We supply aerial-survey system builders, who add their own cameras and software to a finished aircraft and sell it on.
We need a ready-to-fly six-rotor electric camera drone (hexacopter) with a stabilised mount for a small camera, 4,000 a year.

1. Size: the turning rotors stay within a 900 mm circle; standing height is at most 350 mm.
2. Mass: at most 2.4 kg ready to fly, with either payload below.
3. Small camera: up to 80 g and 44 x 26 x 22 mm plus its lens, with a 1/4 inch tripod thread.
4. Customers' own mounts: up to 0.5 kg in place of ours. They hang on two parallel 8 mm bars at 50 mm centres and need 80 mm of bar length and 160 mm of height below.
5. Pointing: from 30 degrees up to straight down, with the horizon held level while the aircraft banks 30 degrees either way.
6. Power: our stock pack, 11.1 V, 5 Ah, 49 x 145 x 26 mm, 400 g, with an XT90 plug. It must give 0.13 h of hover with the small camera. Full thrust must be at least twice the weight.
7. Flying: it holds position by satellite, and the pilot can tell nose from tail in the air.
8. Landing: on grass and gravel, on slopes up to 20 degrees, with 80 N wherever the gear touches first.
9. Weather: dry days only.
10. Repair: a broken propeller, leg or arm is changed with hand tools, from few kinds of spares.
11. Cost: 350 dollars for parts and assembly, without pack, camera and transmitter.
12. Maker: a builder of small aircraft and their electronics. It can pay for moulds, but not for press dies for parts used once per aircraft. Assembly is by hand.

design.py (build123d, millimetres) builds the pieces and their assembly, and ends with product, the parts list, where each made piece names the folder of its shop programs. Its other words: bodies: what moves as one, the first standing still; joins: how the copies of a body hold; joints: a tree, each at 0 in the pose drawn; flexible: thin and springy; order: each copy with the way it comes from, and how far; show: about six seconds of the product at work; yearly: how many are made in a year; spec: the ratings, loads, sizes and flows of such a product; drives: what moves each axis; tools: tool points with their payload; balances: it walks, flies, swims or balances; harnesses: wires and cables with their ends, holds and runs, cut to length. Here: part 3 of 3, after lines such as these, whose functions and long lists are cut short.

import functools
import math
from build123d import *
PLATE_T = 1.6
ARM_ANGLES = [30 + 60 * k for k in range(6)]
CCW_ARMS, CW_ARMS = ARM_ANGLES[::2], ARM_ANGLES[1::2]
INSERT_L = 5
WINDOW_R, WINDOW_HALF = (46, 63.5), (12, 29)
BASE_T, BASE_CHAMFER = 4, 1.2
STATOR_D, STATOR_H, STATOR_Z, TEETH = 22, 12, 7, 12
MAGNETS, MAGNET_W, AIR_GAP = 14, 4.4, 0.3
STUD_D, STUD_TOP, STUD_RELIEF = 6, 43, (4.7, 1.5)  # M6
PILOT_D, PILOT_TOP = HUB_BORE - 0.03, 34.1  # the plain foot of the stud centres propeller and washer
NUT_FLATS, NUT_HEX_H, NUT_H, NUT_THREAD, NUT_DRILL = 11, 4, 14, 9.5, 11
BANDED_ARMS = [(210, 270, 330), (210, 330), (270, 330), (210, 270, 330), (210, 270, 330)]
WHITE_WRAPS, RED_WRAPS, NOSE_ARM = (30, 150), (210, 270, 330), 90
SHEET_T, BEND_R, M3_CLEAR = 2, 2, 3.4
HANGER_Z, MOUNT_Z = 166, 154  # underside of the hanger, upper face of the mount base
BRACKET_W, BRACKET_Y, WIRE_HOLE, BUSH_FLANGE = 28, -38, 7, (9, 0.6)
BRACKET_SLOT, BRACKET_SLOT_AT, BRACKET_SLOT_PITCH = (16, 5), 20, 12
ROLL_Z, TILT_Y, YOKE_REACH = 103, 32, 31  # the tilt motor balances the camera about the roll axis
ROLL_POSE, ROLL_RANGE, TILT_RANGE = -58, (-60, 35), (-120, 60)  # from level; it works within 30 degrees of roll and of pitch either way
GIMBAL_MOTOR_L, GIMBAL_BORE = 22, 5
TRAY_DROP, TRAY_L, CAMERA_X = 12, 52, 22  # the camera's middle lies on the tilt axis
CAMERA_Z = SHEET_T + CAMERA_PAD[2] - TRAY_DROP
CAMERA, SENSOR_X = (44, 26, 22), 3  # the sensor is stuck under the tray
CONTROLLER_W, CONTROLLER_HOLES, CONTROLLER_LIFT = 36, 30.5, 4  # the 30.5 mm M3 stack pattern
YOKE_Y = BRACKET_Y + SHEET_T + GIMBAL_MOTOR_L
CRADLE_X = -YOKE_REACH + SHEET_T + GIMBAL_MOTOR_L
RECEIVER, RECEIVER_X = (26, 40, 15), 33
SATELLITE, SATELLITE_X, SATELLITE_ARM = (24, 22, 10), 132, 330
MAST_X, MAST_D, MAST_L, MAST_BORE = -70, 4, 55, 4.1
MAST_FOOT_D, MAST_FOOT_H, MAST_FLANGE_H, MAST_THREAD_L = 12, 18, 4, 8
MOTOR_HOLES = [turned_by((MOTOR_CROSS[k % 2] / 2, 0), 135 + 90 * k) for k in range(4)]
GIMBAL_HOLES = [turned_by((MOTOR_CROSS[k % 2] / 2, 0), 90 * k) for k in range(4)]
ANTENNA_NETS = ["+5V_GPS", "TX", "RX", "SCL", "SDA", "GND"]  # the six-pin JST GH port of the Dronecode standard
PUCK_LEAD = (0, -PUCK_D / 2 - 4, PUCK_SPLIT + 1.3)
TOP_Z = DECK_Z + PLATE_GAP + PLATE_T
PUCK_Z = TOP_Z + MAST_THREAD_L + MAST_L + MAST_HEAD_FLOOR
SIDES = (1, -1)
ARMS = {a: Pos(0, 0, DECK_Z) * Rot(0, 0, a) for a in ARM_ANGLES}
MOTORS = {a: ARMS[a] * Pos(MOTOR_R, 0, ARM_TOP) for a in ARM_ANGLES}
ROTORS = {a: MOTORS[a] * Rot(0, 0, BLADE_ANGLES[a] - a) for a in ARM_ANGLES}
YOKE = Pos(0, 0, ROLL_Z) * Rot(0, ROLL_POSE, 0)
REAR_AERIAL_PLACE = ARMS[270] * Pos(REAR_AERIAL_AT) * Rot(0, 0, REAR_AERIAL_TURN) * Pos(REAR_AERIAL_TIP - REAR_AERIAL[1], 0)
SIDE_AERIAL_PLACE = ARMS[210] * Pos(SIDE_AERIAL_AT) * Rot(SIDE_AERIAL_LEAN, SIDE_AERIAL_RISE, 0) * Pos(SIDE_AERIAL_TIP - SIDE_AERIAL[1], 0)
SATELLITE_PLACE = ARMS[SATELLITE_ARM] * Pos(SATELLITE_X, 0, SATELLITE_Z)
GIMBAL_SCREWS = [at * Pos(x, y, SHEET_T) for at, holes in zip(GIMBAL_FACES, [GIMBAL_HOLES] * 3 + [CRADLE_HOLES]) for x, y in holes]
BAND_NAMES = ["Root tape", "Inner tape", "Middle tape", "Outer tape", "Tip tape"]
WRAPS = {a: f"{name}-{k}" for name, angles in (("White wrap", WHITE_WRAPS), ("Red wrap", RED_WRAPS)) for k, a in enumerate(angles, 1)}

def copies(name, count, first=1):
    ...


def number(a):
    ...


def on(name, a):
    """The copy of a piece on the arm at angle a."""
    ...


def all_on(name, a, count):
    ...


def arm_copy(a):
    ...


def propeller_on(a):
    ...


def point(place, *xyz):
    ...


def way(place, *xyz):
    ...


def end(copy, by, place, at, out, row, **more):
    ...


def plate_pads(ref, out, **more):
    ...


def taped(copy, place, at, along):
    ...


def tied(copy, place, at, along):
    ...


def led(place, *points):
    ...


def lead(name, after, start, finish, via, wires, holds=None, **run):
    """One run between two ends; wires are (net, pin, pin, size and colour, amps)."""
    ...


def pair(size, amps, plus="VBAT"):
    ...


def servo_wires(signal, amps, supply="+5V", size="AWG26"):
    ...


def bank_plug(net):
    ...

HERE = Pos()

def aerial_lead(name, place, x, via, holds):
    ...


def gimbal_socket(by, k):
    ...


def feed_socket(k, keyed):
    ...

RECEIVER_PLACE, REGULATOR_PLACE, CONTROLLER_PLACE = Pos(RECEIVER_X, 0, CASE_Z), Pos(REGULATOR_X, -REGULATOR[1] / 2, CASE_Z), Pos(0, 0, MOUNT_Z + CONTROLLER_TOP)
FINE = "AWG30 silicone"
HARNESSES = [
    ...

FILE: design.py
    lead("Second receiver lead", "Receiver tie-1", end("Second receiver-1", "lead", SATELLITE_PLACE, (-SATELLITE[0] / 2, 0, 3), (-1, 0, 0), (0, 1, 0), pitch=1),
         end("Receiver-1", "JST ZH 3", RECEIVER_PLACE, (RECEIVER[0] / 2, -10, 10), (1, 0, 0), (0, 1, 0)),
         [100, *led(ARMS[SATELLITE_ARM], (108, 10, 46), (100, 22, 36), (82, 21, 20))], servo_wires("DATA", 0.03, "+3V3", "AWG28"), cover="twisted"),
    aerial_lead("Rear aerial", REAR_AERIAL_PLACE, -2, [100, *led(HERE, (-3, -88, 208), (8, -74, 216), (29, -36, 218))], {}),
    aerial_lead("Side aerial", SIDE_AERIAL_PLACE, -9, [60, *led(ARMS[210], (178, -19, 35), (166, -18, 25)), "belly", 32, point(ARMS[210], 125, -4.5, 13), "post", 148,
        *led(HERE, (-40, -52, 217), (15, -42, 218))],
                {"belly": taped(WRAPS[210], ARMS[210], (138.5, -6, 17.9), (-1, 0, 0)), "post": taped(arm_copy(210), ARMS[210], (107, -6.5, 11), (-1, 0, 0))}),
    {**lead("Antenna cable", "@upper deck", end("Satellite module-1", "lead", Pos(MAST_X, 0, PUCK_Z), PUCK_LEAD, (0, -1, 0), (1, 0, 0)),
            {"board": "Flight board-1", "ref": "J3", "after": "@flight controller"},
            [103, *led(HERE, (-70, -55, 290), (-68, -53, 260)), "edge", 72, [-44, -14, 212]], [],
            {"edge": taped("Upper plate-1", Rot(0, 0, 240), (WINDOW_R[1] - 2.5, -18, TOP_Z - 1), (0, 0, -1))}, cover="braid"),  # the braid takes the plate's edge
     "cables": [{"kind": "6x0.08 cable", "d": 3.2, "from": "a", "to": "b", "cores": [
         [net, str(k), str(k), colour, 0.08] for k, (net, colour) in enumerate(zip(ANTENNA_NETS, ("red", "white", "green", "yellow", "blue", "black")), 1)]}]},
    lead("Gimbal supply", "Gear screw-1", feed_socket(0, "red housing"), plate_pads("J9", (0, -1, 0)),
         [75, *led(HERE, (7, 22, 183), (9.8, 37, 191), (9.8, 39.5, 198), (11, 48, 203))], pair("AWG26 silicone", 1, "VBAT_J9")),
    lead("Tilt command", "@flight controller", feed_socket(1, "white housing"), bank_plug("TILT"),
         [80, *led(HERE, (-7, 22, 183), (-9.8, 37, 191), (-9.8, 39.5, 198), (-6, 50, 206))],
         [("TILT", 1, 1, "AWG26 orange", 0.01), ("GND", 2, 3, "AWG26 brown", 0.01)], cover="bonded"),
    lead("Roll motor lead", "Gimbal screw-1", end("Roll motor stator-1", "lead", HERE, (BRACKET_W / 2, BRACKET_Y + SHEET_T + 2.5, ROLL_Z), (1, 0, 0),
        (0, 1, 0), pitch=1), gimbal_socket("JST ZH 3", 2),
         [83, *led(HERE, (20, -37, 118), (17, -39, 150), (12, -32, 161))], [(f"ROLL_{phase}", k, k, f"{FINE} black", 0.5) for k, phase in enumerate("ABC", 1)],
         cover="twisted"),
    {"name": "Gimbal loom", "after": "Gimbal screw-1",
     "ends": {"drive": {**gimbal_socket("JST ZH 3", 0), "fitted_in_place": True}, "port": {**gimbal_socket("JST ZH 4", 1), "fitted_in_place": True},
              "motor": end("Tilt motor stator-1", "lead", YOKE, (SHEET_T + 2.5 - YOKE_REACH, TILT_Y - BRACKET_W / 2, 0), (0, -1, 0), (0, 0, 1), pitch=1),
              "sensor": end("Gimbal sensor-1", "solder", YOKE, (SENSOR_X, TILT_Y - 5, -PLATE_T - TRAY_DROP), (0, -2, -1), (1, 0, 0), pitch=1.5)},
     "holds": {"back": tied("Mount base-1", HERE, (0, BRACKET_Y - 1.5, MOUNT_Z - BRACKET_SLOT_AT), (0, 0, -1)),
               "yoke": tied("Yoke-1", YOKE, (-20, YOKE_Y + SHEET_T + 1.4, 0), (-1, 0, 0)),
               "cheek": tied("Yoke-1", YOKE, (-YOKE_REACH - 1.2, YOKE_Y + BRACKET_SLOT_AT + 2, -11), (0, 1, 0)),
               "dab": {**taped("Cradle-1", YOKE, (CRADLE_X + SHEET_T + 1.4, TILT_Y - 9, -6), (0, -1, -0.5)), "by": "glue"}},
     "runs": [["drive", 50, [-5, -36, 159], "back"], ["port", 45, [0, -36, 159], "back"],
              ["back", 88, *led(HERE, (0, -44, ROLL_Z + 6), (0, BRACKET_Y, ROLL_Z), (0, YOKE_Y, ROLL_Z)), point(YOKE, -7, YOKE_Y + 5, 0), "yoke"],
              ["yoke", 34, "motor"],
              ["yoke", 37, *led(YOKE, (-26, -7, -7), (-30, -1, -17)), "cheek", 70,
               *led(YOKE, (-YOKE_REACH - 5, TILT_Y - 5, -2), (-YOKE_REACH, TILT_Y, 0), (CRADLE_X + SHEET_T, TILT_Y, 0)), "dab", 26,
               point(YOKE, 0, TILT_Y - 17, -TRAY_DROP), "sensor"]],
     "wires": [*[[f"TILT_{phase}", f"drive.{k}", f"motor.{k}", f"{FINE} black", 0.5] for k, phase in enumerate("ABC", 1)],
               *[[net, f"port.{k}", f"sensor.{k}", f"{FINE} {colour}", 0.01]
                 for k, (net, colour) in enumerate((("+5V", "red"), ("SCL", "yellow"), ("SDA", "white"), ("GND", "black")), 1)]]},
]


# ---------------------------------------------------------------- product


def made(folder, material, finish, **more):
    return {"folder": folder, "material": material, "finish": finish, **more}


def bought(name, material, finish, grams, **more):
    return {"bought": name, "material": material, "finish": finish, "grams": grams, **more}


def thread(d, pitch, places, start, end, male=False):
    return [{"male": male, "d": d, "pitch": pitch, "from": [x, y, start], "to": [x, y, end]} for x, y in places]


def put(names, way, travel=25):
    return {"put": [names] if isinstance(names, str) else names, "from": list(way), "travel": travel}


def group(name, first, *steps):
    return {"group": name, "steps": [{"put": [first]}, *steps]}


def in_place(names, how):
    return {"put": [names] if isinstance(names, str) else names, "in_place": how}


ABOVE, BELOW, AHEAD, BEHIND = (0, 0, 1), (0, 0, -1), (0, 1, 0), (0, -1, 0)
TILT_AXIS = way(YOKE, 1, 0, 0)
TAPES = {f"{name}-{k}": a for name, angles in zip(BAND_NAMES, BANDED_ARMS) for k, a in enumerate(angles, 1)}
STATOR = "wound stator for brushless outrunner motor 2212, 920 KV, 12 teeth, delta, 12 V 12 A"
BEARING = "ball bearing 693ZZ 3 x 8 x 4"
GIMBAL_MOTOR = "brushless gimbal motor 2208, 80 turns, hollow shaft, 12 V 0.5 A"
LOCKED = [
    *[both for name, count in (("Upper", 24), ("Lower", 12), ("Gear", 4)) for both in zip(copies(f"{name} screw", count), copies(f"{name} insert", count))],
    *[(screw, on("Motor base", a)) for a in ARM_ANGLES for screw in all_on("Motor screw", a, 4)],
    *zip(copies("Propeller nut", 6), copies("Bell cap", 6)),
    *zip(copies("Gimbal screw", len(GIMBAL_SCREWS)), [f"{axis} motor {half}-1" for axis in ("Roll", "Tilt") for half in ("stator", "rotor") for hole in GIMBAL_HOLES]),
    *[(screw, "Gimbal controller-1") for screw in copies("Controller screw", 4)],
    ("Mast screw-1", "Mast foot-1"),
]
PACK = "lithium polymer battery pack 3S 11.1 V 5000 mAh 30C, with balance lead"
DARK_RED = "#3c1216 anodised"


def rotor_copies(a):
    singles = ["Bell cap", "Motor shaft", "Rotor ring", "Shaft washer", "Shaft clip", "Propeller washer", "Propeller nut"]
    return [*[on(name, a) for name in singles], propeller_on(a), *all_on("Magnet", a, MAGNETS), *all_on("Bearing inner ring", a, 2)]


def transistors(a):
    return all_on("High side transistor", a, 3) + all_on("Low side transistor", a, 3)


def arm_joins(a):
    board = on("Speed controller board", a)
    return [
        *[[insert, arm_copy(a), "press"] for insert in all_on("Upper insert", a, 4) + all_on("Lower insert", a, 2)],  # knurled, and melted in
        *[[ring, on("Motor base", a), "press"] for ring in all_on("Bearing outer ring", a, 2)],
        [on("Stator core", a), on("Motor base", a), "glue"],
        [on("Motor shaft", a), on("Bell cap", a), "press"],
        *[[on("Rotor ring", a), on("Bell cap", a), how] for how in ("press", "glue")],
        *[[magnet, on("Rotor ring", a), "glue"] for magnet in all_on("Magnet", a, MAGNETS)],
        *[[part, board, "solder"] for part in [on("Capacitor", a), *all_on("Bullet socket", a, 3), *transistors(a)]],
        *[[on("Thermal pad", a), part, "glue"] for part in [on("Heat spreader", a), *transistors(a)]],
        [on("Shrink sleeve", a), board, "clamp"],  # it goes on wide and is shrunk by heat onto the board and its parts
    ]


def arm_steps(a):
    """Bell, motor, speed controller and arm are each built aside. The bell is balanced with putty once its magnets have cured,
    the controller is programmed before it is sleeved, and each motor's direction is tried on the bench before the arm is wrapped."""
    outer, inner = all_on("Bearing outer ring", a, 2), all_on("Bearing inner ring", a, 2)
    return [
        group(f"bell {a}", on("Bell cap", a), put(on("Motor shaft", a), BELOW), put(on("Rotor ring", a), BELOW, 30), put(all_on("Magnet", a, MAGNETS), BELOW)),
        group(f"motor {a}", on("Motor base", a), put([outer[0], inner[0]], BELOW), put([outer[1], inner[1]], ABOVE),
              put([on("Stator core", a), on("Stator winding", a)], ABOVE),
              put(f"@bell {a}", ABOVE, 30), put(on("Shaft washer", a), BELOW), put(on("Shaft clip", a), way(ROTORS[a], -1, 0, 0))),
        group(f"speed controller {a}", on("Speed controller board", a), put(transistors(a), BELOW), put(on("Capacitor", a), BELOW),
              put(all_on("Bullet socket", a, 3), BELOW),
              put(on("Thermal pad", a), BELOW), put(on("Heat spreader", a), BELOW), put(on("Shrink sleeve", a), way(ARMS[a], 1, 0, 0), 70)),
        group(f"arm {a}", arm_copy(a), put(all_on("Upper insert", a, 4), ABOVE), put(all_on("Lower insert", a, 2), BELOW), put(f"@motor {a}", ABOVE),
              put(all_on("Motor screw", a, 4), BELOW, 60),
              put(f"@speed controller {a}", BELOW, 50), in_place(WRAPS[a], "wound") if a in WRAPS else in_place("Nose arm tie-1", "tied")),
    ]


product = {
    "name": "Hexacopter 550 with tall skids and camera gimbal",
    "yearly": 4000,

    "pieces": {
        "Lower plate": made("lower_plate", "FR4", "black plastic"),
        "Upper plate": made("upper_plate", "FR4", "black plastic"),
        "Red arm": made("arm", "PA6-GF30", "#a8231f plastic"),
        "Black arm": made("arm", "PA6-GF30", "black plastic"),
        "Motor base": made("motor_base", "aluminium 6061-T6", DARK_RED, threads=thread(3, 0.5, MOTOR_HOLES, 0, BASE_T)),
        "Bell cap": made("bell_cap", "aluminium 6061-T6", DARK_RED, threads=thread(STUD_D, 1, [(0, 0)], PILOT_TOP + STUD_RELIEF[1], STUD_TOP, True)),
        "Rotor ring": made("rotor_ring", "mild steel S235", "black paint"),
        "Motor shaft": made("motor_shaft", "stainless steel 420", "stainless steel"),
        "Propeller CCW": made("propeller_ccw", "PA6-GF30", "black plastic"),
        "Propeller CW": made("propeller_cw", "PA6-GF30", "black plastic"),
        "Propeller nut": made("propeller_nut", "aluminium 6061-T6", "aluminium", threads=thread(STUD_D, 1, [(0, 0)], 0, NUT_THREAD)),
        "Speed controller board": made("speed_controller_board", "FR4", "#1c3f8c plastic"),
        "Heat spreader": made("heat_spreader", "aluminium 5052-H32", "aluminium"),
        "Flight board": made("flight_board", "FR4", "#1d6b35 plastic"),
        "Case base": made("case_base", "PC-ABS", "light grey plastic"),
        "Case cover": made("case_cover", "PC-ABS", "#d9502a plastic"),
        "Leg": made("leg", "PA6-GF30", "black plastic"),
        "Skid": made("skid", "aluminium 7075-T6", "black anodised"),
        "Rail": made("rail", "aluminium 6061-T6", "black anodised"),
        "Black skid sleeve": made("skid_sleeve", "foam", "black foam"),
        "Red skid sleeve": made("skid_sleeve", "foam", "#a82a34 foam"),
        "Skid cap": made("end_cap", "rubber EPDM", "black rubber"),
        "Rail cap": made("end_cap", "rubber EPDM", "dark grey rubber"),
        "Hanger": made("hanger", "aluminium 5052-H32", "black anodised"),
        "Mount base": made("mount_base", "aluminium 5052-H32", "aluminium"),
        "Yoke": made("yoke", "aluminium 5052-H32", "aluminium"),
        "Cradle": made("cradle", "aluminium 5052-H32", "aluminium"),
        "Mast foot": made("mast_foot", "aluminium 6061-T6", "aluminium", threads=thread(3, 0.5, [(0, 0)], 0, MAST_THREAD_L)),
        "Mast head": made("mast_head", "aluminium 6061-T6", "aluminium"),
        "Antenna dish": made("antenna_dish", "ASA", "black plastic"),
        "Antenna dome": made("antenna_dome", "ASA", "black plastic"),
        **{name: {"bought": f"INSERT M2.5x{INSERT_L}"} for name in ("Upper insert", "Lower insert")},
        **{name: {"bought": "ISO4762 M2.5x6", "finish": "blackened steel"} for name in ("Upper screw", "Lower screw")},
        **{name: {"bought": "ISO7380 M3x8", "finish": "blackened steel"} for name in ("Motor screw", "Mast screw", "Gear screw")},
        **{name: {"bought": "ISO7380 M3x5", "finish": "stainless steel"} for name in ("Gimbal screw", "Controller screw")},
        "Gear insert": {"bought": "INSERT M3x6"},
        "Hoop screw": {"bought": "ISO7380 M3x14", "finish": "stainless steel"},
        **{name: {"bought": "ISO7089 M3"} for name in ("Hoop washer", "Gear washer")},
        "Hoop nut": {"bought": "ISO10511 M3"},
        **{name: {"bought": "TAPPING 2.2x9.5"} for name in ("Case screw", "Rail screw")},
        "Skid pin": bought("slotted spring pin ISO 8752 2.5 x 12, heavy duty, 4.38 kN", "spring steel", "oiled spring steel", 0.274, flexible=True),
        "Mast pin": bought("slotted spring pin ISO 8752 1.5 x 5, heavy duty, 1.58 kN", "spring steel", "oiled spring steel", 0.04, flexible=True),
        "Shaft clip": {"bought": "DIN6799 2.3", "flexible": True},
        "Propeller washer": {"bought": "ISO7089 M6"},
        "Shaft washer": bought("shim washer 3.1 x 4.6 x 0.5", "brass", "brass", 0.04),
        "Camera screw": bought("button head camera screw 1/4-20 x 7", "steel", "stainless steel", 3, threads=thread(6.35, 1.27, [(0, 0)], 0, -7, True)),
        "Stator core": bought(STATOR, "silicon steel", "#5c6e58 paint", 14),
        "Stator winding": bought(STATOR, "copper", "copper", 8),
        "Bearing outer ring": bought(BEARING, "bearing steel", "steel", 0.55),
        "Bearing inner ring": bought(BEARING, "bearing steel", "steel", 0.25),
        "Magnet": bought("neodymium arc magnet N42SH 12 x 4.4 x 1.7", "neodymium", "nickel", 0.66),
        "High side transistor": bought("P-channel MOSFET Si7141DP 20 V 60 A, PowerPAK SO-8", "epoxy", "black plastic", 0.1),
        "Low side transistor": bought("N-channel MOSFET Si7336ADP 30 V 30 A, PowerPAK SO-8", "epoxy", "black plastic", 0.1),
        "Thermal pad": bought("adhesive thermal pad 18 x 21 x 0.5", "silicone", "grey rubber", 0.4),
        "Capacitor": bought("polymer capacitor 330 uF 25 V, 16 milliohm, 4.6 A ripple, 8 x 11", "aluminium", "black plastic", 0.9),
        "Bullet socket": bought("gold bullet socket 3.5 mm, 35 A, sleeved", "brass", "white plastic", 0.6),
        "Arm fuse": bought("surface-mount fuse 20 A, 10.1 x 3.1 x 3.1", "brass", "white plastic", 0.3),
        "Shrink sleeve": bought("heat-shrink sleeve 22 mm, 56 long", "polyolefin", "white plastic", 1.3, flexible=True),
        **{name: bought("cable tie 2.5 x 100, nylon, 80 N", "pa66", "black plastic", 0.3, flexible=True)
           for name in ("Rear aerial tie", "Rear aerial root tie", "Side aerial tie")},
        **{name: bought("cable tie 2.5 x 160, nylon, 80 N", "pa66", "black plastic", 0.45, flexible=True)
           for name in ("Controller tie", "Nose arm tie", "Side aerial root tie")},
        "Pale controller tie": bought("cable tie 2.5 x 160, nylon, 80 N", "pa66", "natural white nylon", 0.45, flexible=True),
        "Receiver tie": bought("cable tie 2.5 x 200, nylon, 80 N", "pa66", "natural white nylon", 0.54, flexible=True),
        **{name: bought("PVC tape 19 mm, two turns", "PVC", "#efeae0 plastic", 0.7, flexible=True) for name in BAND_NAMES},
        "White wrap": bought("PVC tape 19 mm, white, half lapped", "PVC", "#e6dcc2 plastic", 4.4, flexible=True),
        "Red wrap": bought("PVC tape 19 mm, red, half lapped", "PVC", "#8c1f1c plastic", 4.4, flexible=True),
        "Wire bush": bought("nylon cable bush for a 7 mm hole, 2 mm panel", "pa66", "black plastic", 0.06),
        "Flight controller pad": bought("double-sided foam tape 28 x 32 x 2", "foam", "dark grey foam", 0.6),
        "Receiver pad": bought("double-sided foam tape 22 x 32 x 2", "foam", "dark grey foam", 0.5),
        "Regulator pad": bought("double-sided foam tape 8 x 32 x 2", "foam", "dark grey foam", 0.2),
        "Board foam": bought("self-adhesive open-cell foam block, 14 mm free height", "foam", "dark grey foam", 0.1),
        "Camera pad": bought("self-adhesive rubber pad 36 x 20 x 0.5", "rubber", "black rubber", 0.4),
        "Pin bank": bought("servo pin header 3 x 8, 2.54 mm pitch, angled, supply rows bridged", "PBT", "black plastic", 1.6),
        "Receiver": bought("radio receiver 2.4 GHz, 8 channels, 5 V 0.1 A", "ABS", "black plastic", 15),
        "Second receiver": bought("remote receiver 2.4 GHz, 3.3 V", "ABS", "dark grey plastic", 3),
        "Rear aerial": bought("sleeve dipole aerial 2.4 GHz, 7 x 178, with coax lead", "ABS", "black plastic", 7.7),
        "Side aerial": bought("sleeve dipole aerial 2.4 GHz, 5 x 106, with coax lead", "ABS", "black plastic", 3.5),
        "Regulator": bought("switching regulator module 7 to 26 V in, 5 V 3 A out, with battery monitor, status lamp and micro USB socket", "ABS", "#4a4d40 plastic", 22),
        "Battery": bought(PACK, "lithium polymer", "#e4e4e2 plastic", 400),
        "Balance plug": bought(PACK, "pa66", "white plastic", 0.4),  # it lies on the pack, held by its taped lead
        "Battery pad": bought("self-adhesive hook-and-loop pad 32 x 88, both halves", "fabric", "black fabric", 2.5),
        "Battery strap": bought("hook-and-loop strap 16 x 220", "fabric", "black fabric", 3, flexible=True),
        "Mast": bought("pultruded carbon rod 4 x 55", "carbon fibre", "black plastic", 1.1),
        "Satellite module": bought("GPS receiver and compass module with 25 mm patch, 5 V 0.08 A", "FR4", "#1d6b35 plastic", 14),
        "Light strip": bought("self-adhesive LED strip 12 V 2 W, 7 x 168", "polyimide", "#e0b878 plastic", 2.5),
        "Grommet": bought("rubber grommet for a 12 mm hole, 12 x 8, 2 mm panel", "rubber", "black rubber", 0.95, flexible=True),
        "Damper": bought("gimbal damper ball 17 x 20 for 8 mm holes", "silicone", "#1c2a78 rubber", 1.8, flexible=True),
        "Gimbal controller": bought("two-axis brushless gimbal controller 12 V 1.5 A on M3 standoffs", "FR4", "#16202c plastic", 11,
                                    threads=thread(3, 0.5, [(x * CONTROLLER_HOLES / 2, y * CONTROLLER_HOLES / 2) for x in SIDES for y in SIDES], 0,
                                                   CONTROLLER_LIFT)),
        **{f"{axis} motor stator": bought(GIMBAL_MOTOR, "aluminium and copper", "aluminium", 22, threads=thread(3, 0.5, GIMBAL_HOLES, 0, 4))
           for axis in ("Roll", "Tilt")},
        **{f"{axis} motor rotor": bought(GIMBAL_MOTOR, "aluminium and steel", "aluminium", 17,
            threads=thread(3, 0.5, GIMBAL_HOLES, GIMBAL_MOTOR_L, GIMBAL_MOTOR_L - 4)) for axis in ("Roll", "Tilt")},
        "Gimbal sensor": bought("inertial sensor module MPU-6050, 5 V, self-adhesive", "FR4", "#16202c plastic", 0.8),
        "Camera": bought("miniature action camera with its own cell and 1/4-20 thread", "ABS", "#b9bcbe plastic", 38,
                         threads=thread(6.35, 1.27, [(0, 0)], 0, 6)),
    },
    "bodies": {
        "frame": ["Lower plate-1"],
        **{f"rotor {number(a)}": rotor_copies(a) for a in ARM_ANGLES},
        "yoke": ["Yoke-1", "Roll motor rotor-1", "Tilt motor stator-1", *copies("Gimbal screw", 8, 5), *copies("Wire bush", 2, 2)],
        "cradle": ["Cradle-1", "Tilt motor rotor-1", "Gimbal sensor-1", "Camera pad-1", "Camera-1", "Camera screw-1", *copies("Gimbal screw", 3, 13),
                   "Wire bush-4"],
    },
    "joins": [
        *[join for a in ARM_ANGLES for join in arm_joins(a)],
        *[[f"Controller tie-{k}", WRAPS[a], "tie"] for k, a in enumerate(RED_WRAPS, 1)],
        *[[f"Pale controller tie-{k}", WRAPS[a], "tie"] for k, a in enumerate(WHITE_WRAPS, 1)],
        *[["Nose arm tie-1", held, "tie"] for held in (arm_copy(NOSE_ARM), on("Shrink sleeve", NOSE_ARM))],
        *[[wrap, held, "glue"] for a, wrap in WRAPS.items() for held in (arm_copy(a), on("Shrink sleeve", a))],
        *[[tape, WRAPS[a], "glue"] for tape, a in TAPES.items()],
        *[[pad, held, "glue"] for pad, unit in (("Flight controller pad-1", "Case base-1"), ("Receiver pad-1", "Receiver-1"),
            ("Regulator pad-1", "Regulator-1")) for held in ("Lower plate-1", unit)],
        *[[bank, "Flight board-1", "solder"] for bank in copies("Pin bank", 2)],
        *[[fuse, "Lower plate-1", "solder"] for fuse in copies("Arm fuse", 6)],
        *[[tie, held, "tie"] for tie, *both in (
            ("Receiver tie-1", "Second receiver-1", WRAPS[SATELLITE_ARM]), ("Rear aerial tie-1", "Rear aerial-1", arm_copy(270)),
            ("Rear aerial root tie-1", "Rear aerial-1", arm_copy(270)), ("Side aerial tie-1", "Side aerial-1", arm_copy(210)),
            ("Side aerial root tie-1", "Side aerial-1", WRAPS[210])) for held in both],
        ["Mast-1", "Mast foot-1", "glue"], ["Mast head-1", "Mast-1", "glue"],  # cured in a jig that lines up the foot's pin with the head's outer hole
        ["Mast pin-1", "Mast foot-1", "press"], ["Antenna dish-1", "Mast head-1", "glue"], ["Battery pad-1", "Upper plate-1", "glue"],
        ["Satellite module-1", "Antenna dish-1", "glue"], ["Antenna dome-1", "Antenna dish-1", "glue"],
        *[[strap, held, "tie"] for strap in copies("Battery strap", 2) for held in ("Upper plate-1", "Battery-1")],  # closed by hook and loop
        *[[f"Skid pin-{k + 1}", held, "press"] for k in range(4) for held in (f"Leg-{k + 1}", f"Skid-{k % 2 + 1}")],
        *[[f"{tube} cap-{k + 1}", f"{tube}-{k % 2 + 1}", "press"] for tube in ("Skid", "Rail") for k in range(4)],
        *[[f"{colour} skid sleeve-{k}", f"Skid-{k}", "press"] for colour in ("Black", "Red") for k in (1, 2)],  # stretched on, between eye and cap
        *[[f"Gear insert-{k}", f"Leg-{k}", "press"] for k in range(1, 5)],  # knurled, and melted in
        ["Light strip-1", "Leg-3", "glue"], ["Light strip-2", "Leg-4", "glue"],
        *[[grommet, "Hanger-1", "snap"] for grommet in copies("Grommet", 4)],
        *[[damper, plate, "snap"] for damper in copies("Damper", 4) for plate in ("Hanger-1", "Mount base-1")],
        ["Gimbal sensor-1", "Cradle-1", "glue"], ["Camera pad-1", "Cradle-1", "glue"], ["Board foam-1", "Case cover-1", "glue"],
        *[[bush, bracket, "glue"] for bush, bracket in zip(copies("Wire bush", 4), ("Mount base-1", "Yoke-1", "Yoke-1", "Cradle-1"))],
        *[[*threads, "glue"] for threads in LOCKED],  # medium thread locker, which a key or spanner undoes
    ],
    "joints": [
        *[{"name": f"rotor {number(a)}", "type": "hinge", "on": "frame", "moves": f"rotor {number(a)}", "at": point(MOTORS[a], 0, 0, STATOR_Z),
           "axis": [0, 0, 1 if a in CCW_ARMS else -1]} for a in ARM_ANGLES],
        {"name": "camera roll", "type": "hinge", "on": "frame", "moves": "yoke", "at": [0, YOKE_Y - GIMBAL_MOTOR_L / 2, ROLL_Z], "axis": [0, 1, 0],
         "range": [angle - ROLL_POSE for angle in ROLL_RANGE]},
        {"name": "camera tilt", "type": "hinge", "on": "yoke", "moves": "cradle", "at": point(YOKE, CRADLE_X - GIMBAL_MOTOR_L / 2, TILT_Y, 0),
         "axis": TILT_AXIS, "range": list(TILT_RANGE)},
    ],
    "drives": [
        # 920 rpm per volt is 0.0104 N m per ampere: 12 A for a minute, 15 A at most, 10,200 rpm on 11.1 V
        *[{"joint": f"rotor {number(a)}", "by": [on("Stator core", a), on("Rotor ring", a)], "rated": 0.12, "peak": 0.15, "speed": 61200} for a in ARM_ANGLES],
        *[{"joint": f"camera {axis.lower()}", "by": [f"{axis} motor stator-1", f"{axis} motor rotor-1"], "rated": 0.04, "peak": 0.07, "speed": 300}
          for axis in ("Roll", "Tilt")],
    ],
    # The cradle takes an action camera that stays within 45 mm of the roll axis (44 x 22 or 38 x 36 from ahead); the rails take a whole mount with its camera.
    "tools": [{"on": "Cradle-1", "at": point(YOKE, CAMERA_X, TILT_Y, CAMERA_Z + CAMERA[2] / 2), "payload_kg": 0.08},
              {"on": "Hanger-1", "at": [0, 0, HANGER_Z], "payload_kg": 0.5}],
    "balances": True,
    "harnesses": HARNESSES,
    "order": [
        {"put": ["Lower plate-1"]},
        put(copies("Arm fuse", 6), ABOVE),
        *[step for a in ARM_ANGLES for step in (*arm_steps(a), put(f"@arm {a}", ABOVE, 40), put(all_on("Lower screw", a, 2), BELOW))],
        group("cradle", "Cradle-1", put("Wire bush-4", TILT_AXIS, 70),
              put(["Tilt motor stator-1", "Tilt motor rotor-1"], way(YOKE, -1, 0, 0)), put(copies("Gimbal screw", 3, 13), TILT_AXIS, 70),
              put("Gimbal sensor-1", way(YOKE, 0, 0, -1)), put("Camera pad-1", way(YOKE, 0, 0, 1), 45)),
        group("yoke", "Yoke-1", put("Wire bush-2", AHEAD, 50), put("Wire bush-3", way(YOKE, -1, 0, 0)),
              put(["Roll motor stator-1", "Roll motor rotor-1"], BEHIND), put(copies("Gimbal screw", 4, 5), AHEAD, 50), put("@cradle", TILT_AXIS, 50),
              put(copies("Gimbal screw", 4, 9), way(YOKE, -1, 0, 0))),
        group("hanger", "Hanger-1", put(copies("Grommet", 2), AHEAD), put(copies("Grommet", 2, 3), BEHIND)),
        *[group(name, f"Leg-{k}", put(f"Leg-{k + 1}", BEHIND), put(copies("Hoop washer", 2, k), inner), put(copies("Hoop screw", 2, k), inner),
                put(copies("Hoop washer", 2, k + 4), outer), put(copies("Hoop nut", 2, k), outer), put(copies("Gear insert", 2, k), ABOVE))
          for name, k, inner, outer in (("front hoop", 1, BEHIND, AHEAD), ("rear hoop", 3, AHEAD, BEHIND))],
        group("landing gear", "Mount base-1", put("Wire bush-1", BEHIND), put("Gimbal controller-1", ABOVE), put(copies("Controller screw", 4), BELOW, 65),
              put("@yoke", AHEAD, 80), put(copies("Gimbal screw", 4), BEHIND),
              put(copies("Damper", 4), ABOVE), put("@hanger", ABOVE), put(copies("Rail", 2), AHEAD, 140), put("@front hoop", AHEAD, 100),
              put("@rear hoop", BEHIND, 60), {"put": copies("Rail screw", 2), "path": [[0, 0, -20], [0, 100, 0]]}, put(copies("Rail screw", 2, 3), BELOW),
              put(copies("Rail cap", 2), AHEAD), put(copies("Rail cap", 2, 3), BEHIND), put(copies("Skid", 2), AHEAD, 320),
              put(["Skid pin-1", "Skid pin-3"], (1, 0, 0)), put(["Skid pin-2", "Skid pin-4"], (-1, 0, 0)), put(copies("Black skid sleeve", 2), AHEAD, 130),
              put(copies("Red skid sleeve", 2), BEHIND, 130), put(copies("Skid cap", 2), AHEAD), put(copies("Skid cap", 2, 3), BEHIND),
              put(copies("Light strip", 2), BEHIND, 130)),
        put("@landing gear", BELOW, 40), put(copies("Gear washer", 4), ABOVE, 90), put(copies("Gear screw", 4), ABOVE, 90),
        group("flight board", "Flight board-1", put(copies("Pin bank", 2), ABOVE)),
        group("case cover", "Case cover-1", put("Board foam-1", BELOW)),
        group("flight controller", "Case base-1", put("@flight board", ABOVE), put("@case cover", ABOVE), put(copies("Case screw", 4), BELOW)),
        put(["Flight controller pad-1", "Receiver pad-1", "Regulator pad-1"], ABOVE, 90), put("@flight controller", ABOVE, 90), put("Receiver-1", ABOVE, 90),
        put("Regulator-1", ABOVE, 90),
        in_place(list(TAPES), "wound"), in_place(copies("Controller tie", 3) + copies("Pale controller tie", 2), "tied"),
        put("Second receiver-1", ABOVE, 20), in_place("Receiver tie-1", "tied"),
        put("Rear aerial-1", way(REAR_AERIAL_PLACE, 1, 0, 0), 200), in_place(["Rear aerial tie-1", "Rear aerial root tie-1"], "tied"),
        put("Side aerial-1", way(ARMS[210], 0, -1, 0), 40), in_place(["Side aerial tie-1", "Side aerial root tie-1"], "tied"),
        group("mast", "Mast foot-1", put("Mast pin-1", BELOW), put("Mast-1", ABOVE), put("Mast head-1", ABOVE)),
        group("antenna", "Antenna dish-1", put("Satellite module-1", ABOVE), put("Antenna dome-1", ABOVE), put("@mast", BELOW)),
        group("upper deck", "Upper plate-1", put("Battery pad-1", ABOVE), put("@antenna", ABOVE), put("Mast screw-1", BELOW)),
        put("@upper deck", ABOVE, 60), put(copies("Upper screw", 24), ABOVE, 20),
        put("Camera-1", AHEAD, 60), put("Camera screw-1", way(YOKE, 0, 0, -1)),
        put(["Battery-1", "Balance plug-1"], ABOVE, 90), in_place(copies("Battery strap", 2), "threaded"),
        put([propeller_on(a) for a in ARM_ANGLES], ABOVE, 60), put(copies("Propeller washer", 6), ABOVE, 50), put(copies("Propeller nut", 6), ABOVE, 50),
    ],
    "show": [
        {"move": {**{f"rotor {n}": 360 * turns for n in range(1, 7)}, "camera roll": roll - ROLL_POSE, "camera tilt": tilt}, "seconds": 1.5, "steady": True}
        for turns, roll, tilt in ((2, 0, 0), (6, 0, -90), (10, 25, -30), (14, 0, 20))
    ],
    "spec": {
        "grams": 2050,
        "volts": 11.1,
        "watts": 350,  # in a hover
        "run_hours": 0.13,
        "loads": [
            {"on": on("Motor base", NOSE_ARM), "newtons": 9.5, "way": [0, 0, 1], "at": point(MOTORS[NOSE_ARM], 0, 0, BASE_T)},  # full thrust; the six arms are alike
            {"on": "Lower plate-1", "newtons": 80, "way": [0, 0, -1]},  # a landing at 4 g
        ],
    },
}
